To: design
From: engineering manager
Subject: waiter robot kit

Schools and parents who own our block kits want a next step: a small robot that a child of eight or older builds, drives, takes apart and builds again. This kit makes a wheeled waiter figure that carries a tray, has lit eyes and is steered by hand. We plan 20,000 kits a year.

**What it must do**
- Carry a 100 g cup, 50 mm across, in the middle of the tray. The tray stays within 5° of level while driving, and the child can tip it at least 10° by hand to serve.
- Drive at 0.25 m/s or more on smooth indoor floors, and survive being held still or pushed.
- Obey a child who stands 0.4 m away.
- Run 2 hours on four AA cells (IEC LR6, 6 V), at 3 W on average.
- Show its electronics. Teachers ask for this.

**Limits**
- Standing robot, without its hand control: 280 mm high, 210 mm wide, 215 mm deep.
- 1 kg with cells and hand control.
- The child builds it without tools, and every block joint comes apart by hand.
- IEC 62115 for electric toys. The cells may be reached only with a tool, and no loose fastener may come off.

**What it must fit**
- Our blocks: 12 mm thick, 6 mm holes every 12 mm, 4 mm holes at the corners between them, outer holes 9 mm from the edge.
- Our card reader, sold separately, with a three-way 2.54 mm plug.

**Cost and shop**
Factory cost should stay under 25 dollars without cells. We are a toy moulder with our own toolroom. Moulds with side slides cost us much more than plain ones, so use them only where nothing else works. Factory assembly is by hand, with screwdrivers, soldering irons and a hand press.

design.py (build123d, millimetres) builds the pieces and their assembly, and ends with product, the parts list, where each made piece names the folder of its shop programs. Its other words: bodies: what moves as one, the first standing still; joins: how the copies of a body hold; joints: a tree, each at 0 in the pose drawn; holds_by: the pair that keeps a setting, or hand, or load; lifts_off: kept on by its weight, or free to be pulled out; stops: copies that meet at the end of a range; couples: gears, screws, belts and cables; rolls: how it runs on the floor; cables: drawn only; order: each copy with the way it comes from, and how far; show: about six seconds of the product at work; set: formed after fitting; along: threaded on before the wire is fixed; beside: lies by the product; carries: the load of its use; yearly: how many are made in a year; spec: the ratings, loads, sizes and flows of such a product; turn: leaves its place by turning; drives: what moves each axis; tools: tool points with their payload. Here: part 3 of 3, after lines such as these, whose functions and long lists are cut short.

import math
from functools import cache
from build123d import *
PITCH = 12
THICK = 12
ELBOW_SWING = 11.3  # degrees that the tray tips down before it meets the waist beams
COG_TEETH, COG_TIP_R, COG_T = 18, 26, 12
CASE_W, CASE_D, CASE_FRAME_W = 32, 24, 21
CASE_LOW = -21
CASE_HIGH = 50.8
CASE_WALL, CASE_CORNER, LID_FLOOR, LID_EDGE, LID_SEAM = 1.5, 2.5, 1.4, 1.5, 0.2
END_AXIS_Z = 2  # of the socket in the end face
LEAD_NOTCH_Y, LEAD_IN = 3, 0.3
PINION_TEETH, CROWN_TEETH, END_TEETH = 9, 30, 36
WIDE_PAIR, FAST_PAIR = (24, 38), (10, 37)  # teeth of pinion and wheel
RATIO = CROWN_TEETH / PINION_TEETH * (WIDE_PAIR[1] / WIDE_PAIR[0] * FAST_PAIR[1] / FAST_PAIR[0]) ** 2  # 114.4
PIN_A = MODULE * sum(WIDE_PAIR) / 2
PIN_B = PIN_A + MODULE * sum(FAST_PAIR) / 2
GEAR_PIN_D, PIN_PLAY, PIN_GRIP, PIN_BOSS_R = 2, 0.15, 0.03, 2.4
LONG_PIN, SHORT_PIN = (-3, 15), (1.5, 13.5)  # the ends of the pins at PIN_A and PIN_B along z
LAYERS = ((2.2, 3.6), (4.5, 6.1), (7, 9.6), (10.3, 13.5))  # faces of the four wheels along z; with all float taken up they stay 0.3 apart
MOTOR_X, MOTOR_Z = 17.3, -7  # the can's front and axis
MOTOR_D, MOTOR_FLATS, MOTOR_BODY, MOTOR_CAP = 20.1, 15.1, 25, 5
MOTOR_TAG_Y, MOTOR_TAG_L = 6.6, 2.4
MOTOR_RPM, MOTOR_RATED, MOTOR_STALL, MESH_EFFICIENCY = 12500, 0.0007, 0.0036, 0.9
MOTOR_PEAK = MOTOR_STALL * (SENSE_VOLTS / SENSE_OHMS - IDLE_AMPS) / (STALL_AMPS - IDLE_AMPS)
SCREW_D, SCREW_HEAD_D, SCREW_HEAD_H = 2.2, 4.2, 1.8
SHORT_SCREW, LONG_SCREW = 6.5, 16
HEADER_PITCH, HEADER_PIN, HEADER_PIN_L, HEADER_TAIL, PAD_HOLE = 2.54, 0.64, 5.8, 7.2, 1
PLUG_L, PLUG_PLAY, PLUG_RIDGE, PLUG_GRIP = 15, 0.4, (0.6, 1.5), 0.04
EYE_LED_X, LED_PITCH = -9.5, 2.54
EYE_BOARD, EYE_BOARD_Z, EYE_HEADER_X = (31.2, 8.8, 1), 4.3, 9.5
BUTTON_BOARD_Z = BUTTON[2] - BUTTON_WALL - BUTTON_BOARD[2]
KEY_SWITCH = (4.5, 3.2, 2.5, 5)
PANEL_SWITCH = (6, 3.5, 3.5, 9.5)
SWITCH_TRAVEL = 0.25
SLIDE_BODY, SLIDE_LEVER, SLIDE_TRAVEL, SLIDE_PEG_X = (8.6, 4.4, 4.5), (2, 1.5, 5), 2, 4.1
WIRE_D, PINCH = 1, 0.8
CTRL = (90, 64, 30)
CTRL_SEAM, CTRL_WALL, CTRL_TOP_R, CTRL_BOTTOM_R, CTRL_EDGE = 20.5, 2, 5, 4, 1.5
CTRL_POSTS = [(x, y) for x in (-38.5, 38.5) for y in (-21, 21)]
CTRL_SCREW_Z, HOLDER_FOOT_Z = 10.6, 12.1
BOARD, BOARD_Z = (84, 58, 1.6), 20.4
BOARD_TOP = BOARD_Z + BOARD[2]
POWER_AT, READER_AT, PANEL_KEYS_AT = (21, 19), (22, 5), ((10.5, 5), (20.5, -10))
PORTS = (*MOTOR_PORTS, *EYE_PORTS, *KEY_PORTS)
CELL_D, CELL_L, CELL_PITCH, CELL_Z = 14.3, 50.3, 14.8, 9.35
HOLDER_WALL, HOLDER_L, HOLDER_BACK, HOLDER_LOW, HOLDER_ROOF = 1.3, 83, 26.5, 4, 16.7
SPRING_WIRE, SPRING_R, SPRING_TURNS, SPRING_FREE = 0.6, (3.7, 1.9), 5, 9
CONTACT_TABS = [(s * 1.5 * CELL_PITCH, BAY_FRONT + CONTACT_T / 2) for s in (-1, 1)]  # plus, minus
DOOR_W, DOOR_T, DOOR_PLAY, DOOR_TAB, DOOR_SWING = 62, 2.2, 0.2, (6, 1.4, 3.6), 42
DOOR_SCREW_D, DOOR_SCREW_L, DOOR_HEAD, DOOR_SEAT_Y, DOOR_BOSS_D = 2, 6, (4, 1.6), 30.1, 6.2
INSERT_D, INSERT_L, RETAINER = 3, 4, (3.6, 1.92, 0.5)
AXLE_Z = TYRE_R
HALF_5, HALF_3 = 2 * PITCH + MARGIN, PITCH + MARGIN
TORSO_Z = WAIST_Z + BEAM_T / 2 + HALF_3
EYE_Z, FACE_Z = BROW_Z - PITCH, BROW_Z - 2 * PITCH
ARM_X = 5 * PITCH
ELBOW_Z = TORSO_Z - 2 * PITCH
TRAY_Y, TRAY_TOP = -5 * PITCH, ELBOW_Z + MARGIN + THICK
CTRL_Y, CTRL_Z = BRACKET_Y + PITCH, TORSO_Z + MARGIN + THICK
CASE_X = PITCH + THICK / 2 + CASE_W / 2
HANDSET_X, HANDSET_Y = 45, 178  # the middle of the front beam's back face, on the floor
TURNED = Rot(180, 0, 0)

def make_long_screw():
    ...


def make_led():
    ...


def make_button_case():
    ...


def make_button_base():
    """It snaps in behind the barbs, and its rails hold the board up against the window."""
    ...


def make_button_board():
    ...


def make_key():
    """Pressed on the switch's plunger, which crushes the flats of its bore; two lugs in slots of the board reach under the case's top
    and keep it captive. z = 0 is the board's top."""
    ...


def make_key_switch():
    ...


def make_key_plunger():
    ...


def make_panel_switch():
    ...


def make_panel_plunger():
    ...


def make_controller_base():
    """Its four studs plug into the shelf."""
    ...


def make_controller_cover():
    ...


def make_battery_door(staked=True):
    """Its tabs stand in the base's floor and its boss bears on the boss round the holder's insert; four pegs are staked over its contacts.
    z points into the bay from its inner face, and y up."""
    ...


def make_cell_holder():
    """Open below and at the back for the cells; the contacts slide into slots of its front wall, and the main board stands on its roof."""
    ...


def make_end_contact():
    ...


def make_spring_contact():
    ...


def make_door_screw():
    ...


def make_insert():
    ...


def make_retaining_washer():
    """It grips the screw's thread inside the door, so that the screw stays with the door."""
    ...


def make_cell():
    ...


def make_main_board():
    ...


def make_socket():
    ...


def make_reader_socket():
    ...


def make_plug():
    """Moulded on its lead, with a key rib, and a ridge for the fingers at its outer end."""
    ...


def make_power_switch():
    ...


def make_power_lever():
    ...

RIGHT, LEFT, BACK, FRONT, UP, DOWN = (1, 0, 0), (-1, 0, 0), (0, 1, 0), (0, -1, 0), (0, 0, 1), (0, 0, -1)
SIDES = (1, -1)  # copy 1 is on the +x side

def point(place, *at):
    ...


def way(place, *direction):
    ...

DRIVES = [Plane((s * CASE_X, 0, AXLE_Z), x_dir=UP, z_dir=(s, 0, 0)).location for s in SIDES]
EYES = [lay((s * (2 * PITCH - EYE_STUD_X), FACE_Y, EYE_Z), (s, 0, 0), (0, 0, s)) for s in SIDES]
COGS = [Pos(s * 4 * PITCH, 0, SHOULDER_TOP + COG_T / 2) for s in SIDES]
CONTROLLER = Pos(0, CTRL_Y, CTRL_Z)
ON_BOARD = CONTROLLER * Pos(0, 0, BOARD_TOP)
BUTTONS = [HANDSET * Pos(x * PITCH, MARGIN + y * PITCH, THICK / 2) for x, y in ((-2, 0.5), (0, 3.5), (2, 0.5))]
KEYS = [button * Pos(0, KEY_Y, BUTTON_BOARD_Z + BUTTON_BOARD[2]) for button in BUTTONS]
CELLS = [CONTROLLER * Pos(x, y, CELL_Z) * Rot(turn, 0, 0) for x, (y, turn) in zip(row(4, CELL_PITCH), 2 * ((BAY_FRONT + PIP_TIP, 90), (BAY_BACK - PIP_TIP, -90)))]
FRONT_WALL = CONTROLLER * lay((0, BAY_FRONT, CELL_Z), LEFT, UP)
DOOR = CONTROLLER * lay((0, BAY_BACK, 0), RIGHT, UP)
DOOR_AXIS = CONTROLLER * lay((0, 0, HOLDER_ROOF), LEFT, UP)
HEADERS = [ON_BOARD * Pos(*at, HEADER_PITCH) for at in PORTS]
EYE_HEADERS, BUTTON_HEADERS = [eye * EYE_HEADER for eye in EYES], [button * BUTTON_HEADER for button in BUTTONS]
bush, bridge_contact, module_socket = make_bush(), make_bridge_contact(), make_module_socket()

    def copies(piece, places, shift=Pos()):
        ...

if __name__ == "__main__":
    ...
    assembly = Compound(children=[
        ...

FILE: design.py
        *copies(make_led(), EYES, Pos(EYE_LED_X, 0, EYE_BOARD_Z + EYE_BOARD[2])),  # LED
        *copies(make_button_case(), BUTTONS),  # Button case
        *copies(make_button_base(), BUTTONS),  # Button base
        *copies(make_button_board(), BUTTONS, Pos(0, 0, BUTTON_BOARD_Z)),  # Button board
        *copies(make_key_switch(), KEYS, Rot(0, 0, 90)),  # Key switch
        *copies(make_key_plunger(), KEYS),  # Key plunger
        *copies(make_key(), KEYS),  # Key
        *copies(module_socket, EYE_HEADERS),  # Module socket
        *copies(module_socket, BUTTON_HEADERS, Rot(0, 0, 180)),  # Module socket
        CONTROLLER * make_controller_base(),  # Controller base-1
        CONTROLLER * make_controller_cover(),  # Controller cover-1
        CONTROLLER * make_cell_holder(),  # Cell holder-1
        DOOR * make_battery_door(),  # Battery door-1
        CONTROLLER * Pos(0, 0, BOARD_Z) * make_main_board(),  # Main board-1
        FRONT_WALL * Pos(-CONTACT_TABS[0][0], 0) * make_end_contact(),  # End contact-1
        FRONT_WALL * Pos(-CONTACT_TABS[1][0], 0) * make_spring_contact(),  # Spring contact-1
        FRONT_WALL * bridge_contact,  # Bridge contact-1
        *copies(bridge_contact, [DOOR * Pos(s * CELL_PITCH, CELL_Z) for s in SIDES], Rot(0, 0, 180)),  # Bridge contact
        *copies(make_cell(), CELLS, Pos(0, 0, -CELL_L)),  # Cell
        *copies(make_long_screw(), [CONTROLLER * Pos(*at, CTRL_SCREW_Z) for at in CTRL_POSTS], TURNED),  # Long screw
        DOOR_AXIS * Pos(0, 0, HOLDER_BACK) * make_insert(),  # Insert-1
        DOOR_AXIS * Pos(0, 0, HOLDER_BACK + RETAINER[2]) * make_retaining_washer(),  # Retaining washer-1
        DOOR_AXIS * Pos(0, 0, DOOR_SEAT_Y) * make_door_screw(),  # Door screw-1
        *copies(make_socket(), HEADERS),  # Socket
        *copies(make_plug(), [*HEADERS, *EYE_HEADERS, *BUTTON_HEADERS]),  # Plug
        ON_BOARD * Pos(*READER_AT, HEADER_PITCH) * make_reader_socket(),  # Reader socket-1
        *copies(make_panel_switch(), [ON_BOARD * Pos(*at) for at in PANEL_KEYS_AT], Rot(0, 0, 90)),  # Panel switch
        *copies(make_panel_plunger(), [ON_BOARD * Pos(*at) for at in PANEL_KEYS_AT]),  # Panel plunger
        ON_BOARD * Pos(*POWER_AT) * make_power_switch(),  # Power switch-1
        ON_BOARD * Pos(*POWER_AT) * make_power_lever(),  # Power lever-1
    ])

# ---------------------------------------------------------------- product

BLUE, RED, YELLOW, GREEN = "#1414d8 plastic", "#cc1414 plastic", "#e2b810 plastic", "#12a05a plastic"
GREY, PALE, WHITE = "#8c8c8e plastic", "#bcbcc0 plastic", "#eeeeea plastic"
HAND = {1: "right", 2: "left"}
MOTOR_NAME = "small brushed DC motor 130, 6 V, 12500 rpm"


def moulded(folder, finish, material="ABS"):
    return {"folder": folder, "material": material, "finish": finish}


def bought(name, material, finish, grams):
    return {"bought": name, "material": material, "finish": finish, "grams": grams}


def named(piece, *numbers):
    return [f"{piece}-{n}" for n in numbers]


def joined(how, host, *guests):
    return [[guest, host, how] for guest in guests]


def put(copies, direction=None, travel=30):
    return {"put": copies if isinstance(copies, list) else [copies], **({"from": list(direction), "travel": travel} if direction else {})}


BASE_PLATES, FACE, HEAD_BACK = named("Plate 5x5", 1, 2), "Plate 5x5-3", "Plate 5x5-4"
TIE, CHEST, SPINE, SHELF = named("Red plate 5x3", 1, 2, 3, 4)
SHOULDERS, TRAY, DECK, BOARD_1 = "Plate 11x3-1", "Tray plate 11x5-1", "Blue plate 5x3-1", "Main board-1"
BRACKETS, (NECK, HEAD_SPACER, BROW, DECK_BAR) = named("Bar 5x1", 1, 2), named("Bar 5x1", 3, 4, 5, 6)
END_CONTACTS, DOOR_CONTACTS = ["End contact-1", "Spring contact-1"], named("Bridge contact", 2, 3)
SOCKETS, PLUGS = (named(piece, *range(1, len(PORTS) + 1)) for piece in ("Socket", "Plug"))
MODULE_SOCKETS, MODULE_PLUGS = named("Module socket", 1, 2, 3, 4, 5), named("Plug", 8, 9, 10, 11, 12)  # eyes, then buttons
HANDSET_COPIES = [DECK, DECK_BAR, *named("Bar 11x1", 1, 2), *named("Beam 5", 5, 6), *named("Beam 11", 1, 2, 3), *MODULE_SOCKETS[2:], *MODULE_PLUGS[2:],
                  *[f"{piece}-{k}" for piece in ("Button case", "Button base", "Button board", "Key switch", "Key plunger", "Key") for k in (1, 2, 3)]]

# Each gear of a drive: its piece, the gear that it meshes with, its turns to one of that gear, and its axis in the case
TRAIN = [("Fourth gear", "Output gear", -WIDE_PAIR[1] / WIDE_PAIR[0], (PIN_A, 0, sum(LAYERS[2]) / 2), UP),
         ("Third gear", "Fourth gear", -FAST_PAIR[1] / FAST_PAIR[0], (PIN_B, 0, sum(LAYERS[1]) / 2), UP),
         ("Second gear", "Third gear", -FAST_PAIR[1] / FAST_PAIR[0], (PIN_A, 0, sum(LAYERS[0]) / 2), UP),
         ("Crown gear", "Second gear", -WIDE_PAIR[1] / WIDE_PAIR[0], (0, 0, 0), UP),
         ("Pinion", "Crown gear", CROWN_TEETH / PINION_TEETH, (MOTOR_X, 0, MOTOR_Z), LEFT),
         ("End gear", "Output gear", WIDE_PAIR[1] / END_TEETH, (CASE_LOW + 4, 0, END_AXIS_Z), RIGHT)]
GEARING = RATIO * MESH_EFFICIENCY ** 5


def shaft(k, gear):
    """The name of the body and joint that a gear of drive k belongs to."""
    return HAND[k] + " " + {"Output gear": "wheel", "Pinion": "rotor"}.get(gear, gear.lower())


def gearmotor_steps(k):
    out, up = way(DRIVES[k - 1], *UP), way(DRIVES[k - 1], *RIGHT)
    inward, screws = [-v for v in out], 4 * (k - 1)
    return [{"group": f"motor {k}", "steps": [put([f"Motor-{k}", f"Motor shaft-{k}"]), put(f"Pinion-{k}", DOWN, 10), put(f"Capacitor-{k}", UP, 10)]},
            {"group": f"gearbox frame {k}", "steps": [put(f"Gearbox frame-{k}"), put([f"Long gear pin-{k}", f"Gear pin-{k}"], out),
                                                      {"put": [f"End gear-{k}"], "path": [[11 * v for v in up], [30 * v for v in out]]}]},
            {"group": f"gearmotor {k}", "steps": [
                put(f"Inner lid-{k}"), put(f"@motor {k}", out), put(f"Crown gear-{k}", out), put(f"@gearbox frame {k}", out),
                put(named("Short screw", screws + 3, screws + 4), inward),
                *[put(f"{piece}-{k}", out, 40) for piece in ("Second gear", "Third gear", "Fourth gear", "Output gear", "Outer lid")],
                put(named("Short screw", screws + 1, screws + 2), out)]}]


def lead(*points):
    """A twin lead, red and black. Each point: place, direction and, where the cores don't lie flat side by side, the step to the black one."""
    def core(side, at, direction, apart=None):
        across = Vector(direction[1], -direction[0]) if any(direction[:2]) else Vector(RIGHT)
        step = Vector(apart) if apart else across.normalized() * CORE_STEP
        return ["frame", [round(v, 2) for v in Vector(at) + step * side], list(direction)]

    return [{"d": WIRE_D, "finish": finish, "through": [core(side, *at) for at in points]} for side, finish in ((1, "black plastic"), (-1, "red plastic"))]


CORE_STEP = WIRE_D / 2 + 0.05
PLUG_TOP = CTRL_Z + BOARD_TOP + HEADER_PITCH + PLUG_L


def at_plug(header, leaving):
    """The point where a lead leaves (1) or enters (-1) the plug on this header; the black core lies on the side of the key."""
    return point(header, 0, 0, PLUG_L), way(header, 0, 0, leaving), way(header, HEADER_PITCH / 2, 0, 0)


def motor_lead(s, header):
    """Up between the torso plates, round the end of the rear one, and over the controller's front edge; no plug has to pass a hole."""
    tag_z, foot = AXLE_Z + MOTOR_X + MOTOR_BODY + MOTOR_TAG_L, TORSO_Z - HALF_3
    riser, (x, y, _) = CTRL_Y - CTRL[1] / 2 - 2, header.position
    wires = lead(((s * (CASE_X + (PINCH - CASE_FRAME_W) / 2), 0, AXLE_Z + CASE_HIGH - CASE_WALL / 2), UP, (0, -s * LEAD_NOTCH_Y, 0)),
                 ((s * 28, 0, foot + 7), (s, 0, 0.4)), ((s * (HALF_5 + 4.5), 7, foot + 4), (0.3 * s, 1, -0.2)),
                 ((s * (HALF_5 + 3), 20, foot + 3), (-0.5 * s, 1, 0)), ((s * 20, riser, foot + 4.5), (-s, 0, 0.25)), ((s * 5, riser, TORSO_Z + 6), UP),
                 ((x, riser, PLUG_TOP), UP), ((x, (riser + y) / 2, PLUG_TOP + (y - riser) / 2), BACK), at_plug(header, -1))
    for wire, side in zip(wires, (-s, s)):
        wire["through"].insert(0, ["frame", [s * (CASE_X + MOTOR_Z - 0.6), side * (MOTOR_TAG_Y - 0.3), tag_z - 0.5], [-0.7 * s, -0.7 * side, 1]])
    return wires


def eye_lead(s, eye_header, header):
    """From the plug in the eye's end, into the head below the antenna, and out under the rear head plate."""
    under, (x, y, _), stacked = FACE_Z - HALF_5 - 3, header.position, way(eye_header, CORE_STEP, 0, 0)
    return lead(at_plug(eye_header, 1), (point(eye_header, 0, -7, PLUG_L + 6), BACK, stacked), ((s * (HALF_5 + 14), -5, FACE_Z + 2), (-s, 0.4, -0.6), stacked),
                ((s * (HALF_5 + 2), -1, FACE_Z - 6), (-s, 0.3, -1), (0.4, 0, -0.4 * s)), ((s * 2 * PITCH, 1, under + 10), DOWN),
                ((s * 2 * PITCH, 11, under), BACK), ((s * 2 * PITCH, 20, under), BACK),
                ((s * PITCH + x / 2, CTRL_Y - 27, PLUG_TOP + 11), (x / 20 - 1.2 * s, 1, 0.3)),
                ((x, y - 3, PLUG_TOP + 9), (0, 0.6, -1)), at_plug(header, -1))


def key_lead(button_header, header, lane):
    """Over the controller's back edge, down to a loop of slack on the floor, and to the plug in the button's end; a metre in all."""
    x, _, z = button_header.position
    hang, back = header.position.X + (header.position.Y - CTRL_Y) / 4, CTRL_Y + CTRL[1] / 2
    return lead(at_plug(header, 1), ((hang, back - 2, PLUG_TOP + 8), BACK), ((hang, back + 10, CTRL_Z + 15), DOWN), ((hang, back + 16 - lane, 30), DOWN),
                ((-55, back + 17 - lane, 1), LEFT), ((-370, back + 17 - lane, 1), LEFT), ((-383 - lane, back + 30, 1), BACK), ((-370, back + 43 + lane, 1), RIGHT),
                ((x - 20, back + 43 + lane, 1), RIGHT), ((x, HANDSET_Y - 28, 11), (0, 1, 1)), ((x, HANDSET_Y - 15, z), BACK), at_plug(button_header, -1))


product = {
    "name": "Waiter robot of a toy block kit",
    "yearly": 20000,
    "pieces": {
        "Tray plate 11x5": moulded("plate_11x5", GREEN), "Plate 11x3": moulded("plate_11x3", BLUE), "Plate 5x5": moulded("plate_5x5", BLUE),
        "Red plate 5x3": moulded("plate_5x3", RED), "Blue plate 5x3": moulded("plate_5x3", BLUE),
        "Bar 11x1": moulded("bar_11x1", RED), "Bar 5x1": moulded("bar_5x1", BLUE), "Rear skid": moulded("rear_skid", BLUE, "acetal (POM)"),
        "Beam 5": moulded("beam_5", YELLOW), "Beam 11": moulded("beam_11", YELLOW), "L beam": moulded("l_beam", YELLOW),
        "Upper arm": moulded("upper_arm", YELLOW), "Forearm": moulded("forearm", YELLOW), "Elbow pin": moulded("elbow_pin", YELLOW, "acetal (POM)"),
        "Mouth": moulded("mouth", PALE), "Mouth block": moulded("mouth_block", PALE),
        "Blue strip": moulded("strip_7", BLUE), "Red strip": moulded("strip_5", RED),
        "Shoulder gear": moulded("shoulder_gear", GREY), "Capped pin": moulded("capped_pin", GREY, "acetal (POM)"),
        "Tyre": moulded("tyre", "black rubber", "rubber NR"), "Rim": moulded("rim", PALE),
        "Axle": moulded("axle", PALE, "acetal (POM)"), "Bush": moulded("bush", YELLOW),
        "Gearbox frame": moulded("gearbox_frame", PALE), "Inner lid": moulded("inner_lid", PALE), "Outer lid": moulded("outer_lid", PALE),

        **{gear: moulded(gear.lower().replace(" ", "_"), BLUE if gear in ("Output gear", "End gear") else WHITE, "PA6" if gear == "Crown gear" else "acetal (POM)")
           for gear in ("Output gear", *[stage[0] for stage in TRAIN])},
        "Motor": bought(MOTOR_NAME, "steel", "zinc steel", 16.6), "Motor shaft": bought(MOTOR_NAME, "steel", "steel", 0.27),
        "Capacitor": bought("axial ceramic capacitor 100 nF 50 V", "ceramic", "#d8a030 plastic", 0.1),
        **{name: {"bought": f"ISO2338 {GEAR_PIN_D}x{high - low:g}"} for name, (low, high) in (("Long gear pin", LONG_PIN), ("Gear pin", SHORT_PIN))},
        "Short screw": {"bought": f"TAPPING {SCREW_D}x{SHORT_SCREW}"}, "Long screw": {"bought": f"TAPPING {SCREW_D}x{LONG_SCREW}"},
        "Eye case": moulded("eye_case", GREY), "Eye back": moulded("eye_back", GREY),
        "Eye board": {"folder": "eye_board", "material": "FR4", "finish": "black plastic"}, "LED": {"bought": "LED 3", "finish": "clear"},
        "Button case": moulded("button_case", GREY), "Button base": moulded("button_base", GREY), "Key": moulded("key", GREY),
        "Button board": {"folder": "button_board", "material": "FR4", "finish": "#8c1018 plastic"},
        "Key switch": bought("tactile switch 4.5 x 4.5 x 5, surface mount, 1.6 N, 12 V 50 mA", "pa6", "black plastic", 0.15),
        "Key plunger": bought("tactile switch 4.5 x 4.5 x 5, surface mount, 1.6 N, 12 V 50 mA", "pom", "black plastic", 0.02),
        "Controller base": moulded("controller_base", "clear", "PC"), "Controller cover": moulded("controller_cover", "clear", "PC"),
        "Battery door": {**moulded("battery_door", "clear", "PC"), "set": True}, "Cell holder": moulded("cell_holder", GREY),
        "Main board": {"folder": "main_board", "material": "FR4", "finish": "#2848b8 plastic"},
        "End contact": bought("AA cell contact, plus pip with solder tab, nickel plated", "steel", "nickel", 0.44),
        "Spring contact": bought(f"AA cell contact, conical spring FREE {SPRING_FREE}, with solder tab, nickel plated", "spring steel", "nickel", 0.57),
        "Bridge contact": bought(f"AA cell contact, dual, plus pip and conical spring FREE {SPRING_FREE}, nickel plated", "spring steel", "nickel", 1),
        "Door screw": {"bought": f"ISO7045 M{DOOR_SCREW_D}x{DOOR_SCREW_L}"}, "Insert": {"bought": f"INSERT M{DOOR_SCREW_D}x{INSERT_L}"},
        "Retaining washer": bought("retaining washer for a captive M2 screw, nylon", "pa6", WHITE, 0.01),
        "Cell": {"bought": "CELL AA", "grams": 23},
        "Socket": bought("pin header 2.54, 2-way, upright, 3 A", "pa6", "black plastic", 0.11),
        "Reader socket": bought("pin header 2.54, 3-way, upright, 3 A", "pa6", "black plastic", 0.16),
        "Module socket": bought("pin header 2.54, 2-way, right-angle, surface mount, 3 A", "pa6", "black plastic", 0.13),
        "Plug": bought("keyed plug 2.54, 2-way, moulded on its lead, 3 A", "pa6", "black plastic", 0.4),
        "Panel switch": bought("tactile switch 6 x 6 x 9.5, surface mount, 1.6 N, 12 V 50 mA", "pa6", "black plastic", 0.25),
        "Panel plunger": bought("tactile switch 6 x 6 x 9.5, surface mount, 1.6 N, 12 V 50 mA", "pom", "black plastic", 0.1),
        "Power switch": bought("slide switch SPDT, 8.6 x 4.4, 2 mm travel, lever 5, 12 V 0.1 A", "zinc steel", "zinc steel", 0.37),
        "Power lever": bought("slide switch SPDT, 8.6 x 4.4, 2 mm travel, lever 5, 12 V 0.1 A", "pom", "black plastic", 0.05),
    },
    "bodies": {
        "frame": [TIE],
        **{shaft(k, "Output gear"): [f"Output gear-{k}", f"Axle-{k}", f"Rim-{k}", f"Tyre-{k}", *named("Bush", k, k + 2)] for k in HAND},
        **{shaft(k, gear): [f"{gear}-{k}"] + [f"Motor shaft-{k}"] * (gear == "Pinion") for k in HAND for gear, *_ in TRAIN},
        **{f"{HAND[k]} shoulder gear": [f"Shoulder gear-{k}", f"Capped pin-{k}"] for k in HAND},
        "tray": [TRAY, *named("Forearm", 1, 2), *named("Elbow pin", 1, 2), *named("Blue strip", 1, 2, 3, 4), "Red strip-1"],
        **{f"{name} key": [f"Key plunger-{k}", f"Key-{k}"] for k, name in enumerate(("left", "forward", "right"), 1)},
        "mode button": ["Panel plunger-1"], "start button": ["Panel plunger-2"], "power switch": ["Power lever-1"],
    },
    # Studs, pegs and cross axles hold by friction, and a hand pulls them apart again.
    "joins": [
        *joined("press", TIE, *BASE_PLATES, "Rear skid-1"),
        *[pair for k in HAND for pair in (
            *joined("press", BASE_PLATES[k - 1], *named("Beam 5", k, k + 2), f"Inner lid-{k}"),
            *joined("press", f"Beam 5-{k + 2}", CHEST, SPINE),
            *joined("press", BRACKETS[k - 1], SPINE, SHELF),
            *joined("press", f"Upper arm-{k}", SHOULDERS),
            *joined("press", f"Forearm-{k}", TRAY, f"Elbow pin-{k}"),
            *joined("press", f"Shoulder gear-{k}", f"Capped pin-{k}"),
            *joined("press", f"Axle-{k}", f"Output gear-{k}", f"Rim-{k}", *named("Bush", k, k + 2)),
            *joined("press", f"Rim-{k}", f"Tyre-{k}"),
            *joined("press", f"Gearbox frame-{k}", f"Long gear pin-{k}", f"Gear pin-{k}"),
            *joined("press", f"Motor shaft-{k}", f"Pinion-{k}"), *joined("solder", f"Motor-{k}", f"Capacitor-{k}"),
            *joined("snap", f"Eye case-{k}", f"Eye back-{k}"), *joined("solder", f"Eye board-{k}", f"LED-{k}", MODULE_SOCKETS[k - 1]))],
        *joined("press", SHOULDERS, CHEST, SPINE, NECK),
        *joined("press", TRAY, *named("Blue strip", 1, 2, 3, 4), "Red strip-1"),
        *joined("press", HEAD_SPACER, NECK, FACE, HEAD_BACK, *named("L beam", 1, 2)),
        *joined("press", FACE, BROW, "Mouth block-1", *named("Eye back", 1, 2)), *joined("press", "Mouth block-1", "Mouth-1"),
        *joined("press", SHELF, "Controller base-1", "Rear skid-1"),
        *joined("press", "Cell holder-1", "Insert-1"), *joined("press", "Door screw-1", "Retaining washer-1"),
        *[["Battery door-1", contact, "stake"] for contact in DOOR_CONTACTS],
        *joined("solder", BOARD_1, *END_CONTACTS, *SOCKETS, "Reader socket-1", *named("Panel switch", 1, 2), "Power switch-1"),
        *[[plug, port, "press"] for plug, port in zip(PLUGS + MODULE_PLUGS, SOCKETS + MODULE_SOCKETS)],
        *joined("press", DECK, *named("Beam 5", 5, 6), *named("Beam 11", 1, 3), *named("Button base", 2, 3)),
        *joined("press", DECK_BAR, *named("Beam 5", 5, 6), *named("Beam 11", 2, 3), "Button base-1"),
        *[pair for k in HAND for pair in joined("press", f"Bar 11x1-{k}", *named("Beam 11", k, 3))],
        *[pair for k in (1, 2, 3) for pair in ([f"Button base-{k}", f"Button case-{k}", "snap"], [f"Key switch-{k}", f"Button board-{k}", "solder"],
                                               [f"Button board-{k}", f"Button base-{k}", "rests"], [f"Key-{k}", f"Key plunger-{k}", "press"],
                                               [MODULE_SOCKETS[k + 1], f"Button board-{k}", "solder"])],
    ],
    "joints": [
        *[{"name": shaft(k, gear), "type": "hinge", "on": "frame", "moves": shaft(k, gear), "at": point(DRIVES[k - 1], *at), "axis": way(DRIVES[k - 1], *axis)}
          for k in HAND for gear, _, _, at, axis in [("Output gear", None, 1, (0, 0, 0), UP), *TRAIN]],
        *[{"name": f"{HAND[k]} shoulder gear", "type": "hinge", "on": "frame", "moves": f"{HAND[k]} shoulder gear",
           "at": point(COGS[k - 1], 0, 0, -COG_T), "axis": UP, "lifts_off": True} for k in HAND],
        {"name": "elbow", "type": "hinge", "on": "frame", "moves": "tray", "at": [ARM_X + THICK / 4, 0, ELBOW_Z], "axis": RIGHT, "range": [0, ELBOW_SWING],
         "holds_by": ["Elbow pin-1", "Upper arm-1"]},
        *[{"name": f"{name} key", "type": "slide", "on": "frame", "moves": f"{name} key", "at": point(key, 0, 0, KEY_SWITCH[1]), "axis": DOWN,
           "range": [0, SWITCH_TRAVEL]} for name, key in zip(("left", "forward", "right"), KEYS)],
        *[{"name": name, "type": "slide", "on": "frame", "moves": name, "at": point(ON_BOARD, *at, PANEL_SWITCH[1]), "axis": DOWN,
           "range": [0, SWITCH_TRAVEL]} for name, at in zip(("mode button", "start button"), PANEL_KEYS_AT)],
        {"name": "power switch", "type": "slide", "on": "frame", "moves": "power switch", "at": point(ON_BOARD, *POWER_AT, SLIDE_BODY[2]), "axis": RIGHT,
         "range": [0, SLIDE_TRAVEL]},
    ],
    "stops": [{"joint": "elbow", "at": 0, "between": ["Forearm-1", "Upper arm-1"]}, {"joint": "elbow", "at": ELBOW_SWING, "between": [TRAY, "Beam 5-3"]}],
    "couples": [{"follows": shaft(k, gear), "drive": shaft(k, mate), "ratio": ratio, "between": [f"{gear}-{k}", f"{mate}-{k}"]}
                for k in HAND for gear, mate, ratio, *_ in TRAIN],
    "drives": [{"joint": shaft(k, "Output gear"), "by": [f"Motor-{k}", f"Motor shaft-{k}"], "rated": round(MOTOR_RATED * GEARING, 3),
                "peak": round(MOTOR_PEAK * GEARING, 3), "speed": round(6 * MOTOR_RPM / RATIO), "brake": False} for k in HAND],
    "rolls": {"along": FRONT, "wheels": [[shaft(k, "Output gear"), f"Tyre-{k}"] for k in HAND]},
    "tools": [{"on": TRAY, "at": [0, TRAY_Y, TRAY_TOP], "payload_kg": 0.1}],
    "carries": [{"on": [TRAY], "newtons": 1}],
    "beside": HANDSET_COPIES,
    # Rails: four AA cells give 6 V, 1.1 A at most, through the contacts, a resettable fuse, a series diode and the transistor that the
    # power switch works; a suppressor diode clamps it when the robot is pushed, and a regulator makes 3.3 V, 80 mA, of it.
    # There is no stop button: switching off cuts the drives.
    # Right and left motor (1 A stalled, limited to 0.43 A): the two bridges of the DRV8833, sockets 1 and 2, motor leads.
    # The controller reads both currents, and switches a held motor off.
    # Right and left eye (4 mA): controller outputs, sockets 3 and 4, eye leads.
    # Left, forward and right key: controller inputs with pull-ups, sockets 5 to 7, key leads. The reader's socket stays empty.
    "cables": [
        *[wire for s, header in zip(SIDES, HEADERS) for wire in motor_lead(s, header)],
        *[wire for s, eye, header in zip(SIDES, EYE_HEADERS, HEADERS[2:]) for wire in eye_lead(s, eye, header)],
        *[wire for button, header, lane in zip(BUTTON_HEADERS, HEADERS[4:], (3, 0, -3)) for wire in key_lead(button, header, lane)],
    ],
    "order": [
        *gearmotor_steps(1), *gearmotor_steps(2),
        *[{"group": f"wheel {k}", "steps": [put(f"Rim-{k}"), put(f"Tyre-{k}", (s, 0, 0), 35)]} for k, s in zip(HAND, SIDES)],
        *[{"group": f"eye board {k}", "steps": [put(f"Eye board-{k}"), put([f"LED-{k}", MODULE_SOCKETS[k - 1]], FRONT, 10)]} for k in HAND],
        *[{"group": f"eye {k}", "steps": [put(f"Eye case-{k}"), put(f"@eye board {k}", BACK, 15), put(f"Eye back-{k}", BACK, 15)]} for k in HAND],
        *[{"group": f"button board {k}", "steps": [put(f"Button board-{k}"), put(MODULE_SOCKETS[k + 1], DOWN, 10),
                                                   put([f"Key switch-{k}", f"Key plunger-{k}"], UP, 10), put(f"Key-{k}", UP, 10)]} for k in (1, 2, 3)],
        *[{"group": f"button {k}", "steps": [put(f"Button case-{k}"), put(f"@button board {k}", DOWN, 20), put(f"Button base-{k}", DOWN, 15)]} for k in (1, 2, 3)],
        {"group": "main board", "steps": [put(BOARD_1), put([*SOCKETS, "Reader socket-1"], UP, 15), put(["Power switch-1", "Power lever-1"], UP, 15),
                                          *[put([f"Panel switch-{k}", f"Panel plunger-{k}"], UP, 15) for k in (1, 2)]]},
        {"group": "door", "steps": [put("Battery door-1"), put(DOOR_CONTACTS, FRONT, 10)]},
        {"group": "controller", "steps": [
            put("Cell holder-1"), put("Insert-1", BACK, 10), put("@main board", UP), put([*END_CONTACTS, "Bridge contact-1"], DOWN),
            put("Controller base-1", DOWN), put("Controller cover-1", UP), put(named("Long screw", 1, 2, 3, 4), DOWN),
            put(named("Cell", 1, 2, 3, 4), BACK, 65), put("Retaining washer-1", BACK, 10),
            {"put": ["@door"], "turn": {"at": point(DOOR, 0, CTRL_WALL, 0.5 - DOOR_T), "axis": LEFT, "angle": DOOR_SWING}, "path": [[0, 1, 2], [0, 20, 0]]},
            put("Door screw-1", BACK, 15)]},
        *[{"group": f"arm {k}", "steps": [put(f"Forearm-{k}"), put(f"Upper arm-{k}", RIGHT, 15), put(f"Elbow pin-{k}", RIGHT, 15)]} for k in HAND],
        *[{"group": f"shoulder gear {k}", "steps": [put(f"Shoulder gear-{k}"), put(f"Capped pin-{k}", UP, 40)]} for k in HAND],
        {"group": "head", "steps": [
            put(HEAD_SPACER), put(NECK, DOWN, 15), put(FACE, FRONT, 15), put(HEAD_BACK, BACK, 15), put("L beam-1", RIGHT, 15), put("L beam-2", LEFT, 15),
            put(BROW, FRONT, 15), put("@eye 1", FRONT), put("@eye 2", FRONT), put("Mouth block-1", FRONT), put("Mouth-1", FRONT)]},
        {"group": "handset", "steps": [
            put(DECK), put("Beam 5-5", LEFT, 15), put(DECK_BAR, LEFT, 15), put("Beam 5-6", BACK, 15), put("Beam 11-1", RIGHT, 15), put("Beam 11-2", LEFT, 15),
            put("Bar 11x1-1", RIGHT, 15), put("Bar 11x1-2", LEFT, 15), put("Beam 11-3", FRONT, 15), *[put(f"@button {k}", UP, 15) for k in (1, 2, 3)]]},
        put(TIE), put(BASE_PLATES, FRONT, 15), put("Rear skid-1", BACK, 15), put(named("Beam 5", 1, 2), FRONT, 15), put(named("Beam 5", 3, 4), UP, 15),
        put("@gearmotor 1", RIGHT), put("@gearmotor 2", LEFT), put([CHEST, SPINE], UP, 15), put(BRACKETS, BACK, 40), put(SHELF, UP, 20), put(SHOULDERS, UP, 15),
        *[{"put": [f"@arm {k}"], "path": [[0, 0, -7], [30 * s, 0, 0]]} for k, s in zip(HAND, SIDES)],
        {"put": [TRAY], "path": [[0, 0, 7], [0, -80, 0]]},
        put(named("Blue strip", 1, 2, 3, 4), UP, 10), put("Red strip-1", UP, 10), *[put(f"@shoulder gear {k}", UP, 40) for k in HAND], put("@head", UP),
        *[put(copy, (s, 0, 0), 80) for k, s in zip(HAND, SIDES) for copy in (f"Axle-{k}", f"Bush-{k + 2}", f"@wheel {k}", f"Bush-{k}")],
        {"put": ["@controller"], "path": [[0, 0, 10], [0, 80, 0]]}, put("@handset", UP), put(PLUGS, UP, 15),
        put(MODULE_PLUGS[0], RIGHT, 15), put(MODULE_PLUGS[1], LEFT, 15), put(MODULE_PLUGS[2:], FRONT, 15),
    ],
    "show": [
        {"move": {"start button": SWITCH_TRAVEL}, "seconds": 0.3}, {"light": True, "move": {"start button": 0}, "seconds": 0.4},
        {"move": {"forward key": SWITCH_TRAVEL}, "seconds": 0.2}, {"move": {"roll": 250}, "seconds": 2},
        {"move": {"forward key": 0, "left key": SWITCH_TRAVEL, "right key": SWITCH_TRAVEL}, "seconds": 0.8}, {"move": {"roll": 0}, "seconds": 2},
        {"move": {"left key": 0, "right key": 0}, "seconds": 0.3},
    ],
    "spec": {"grams": 800, "volts": 6, "watts": 3, "run_hours": 2, "use": "toy"},
}
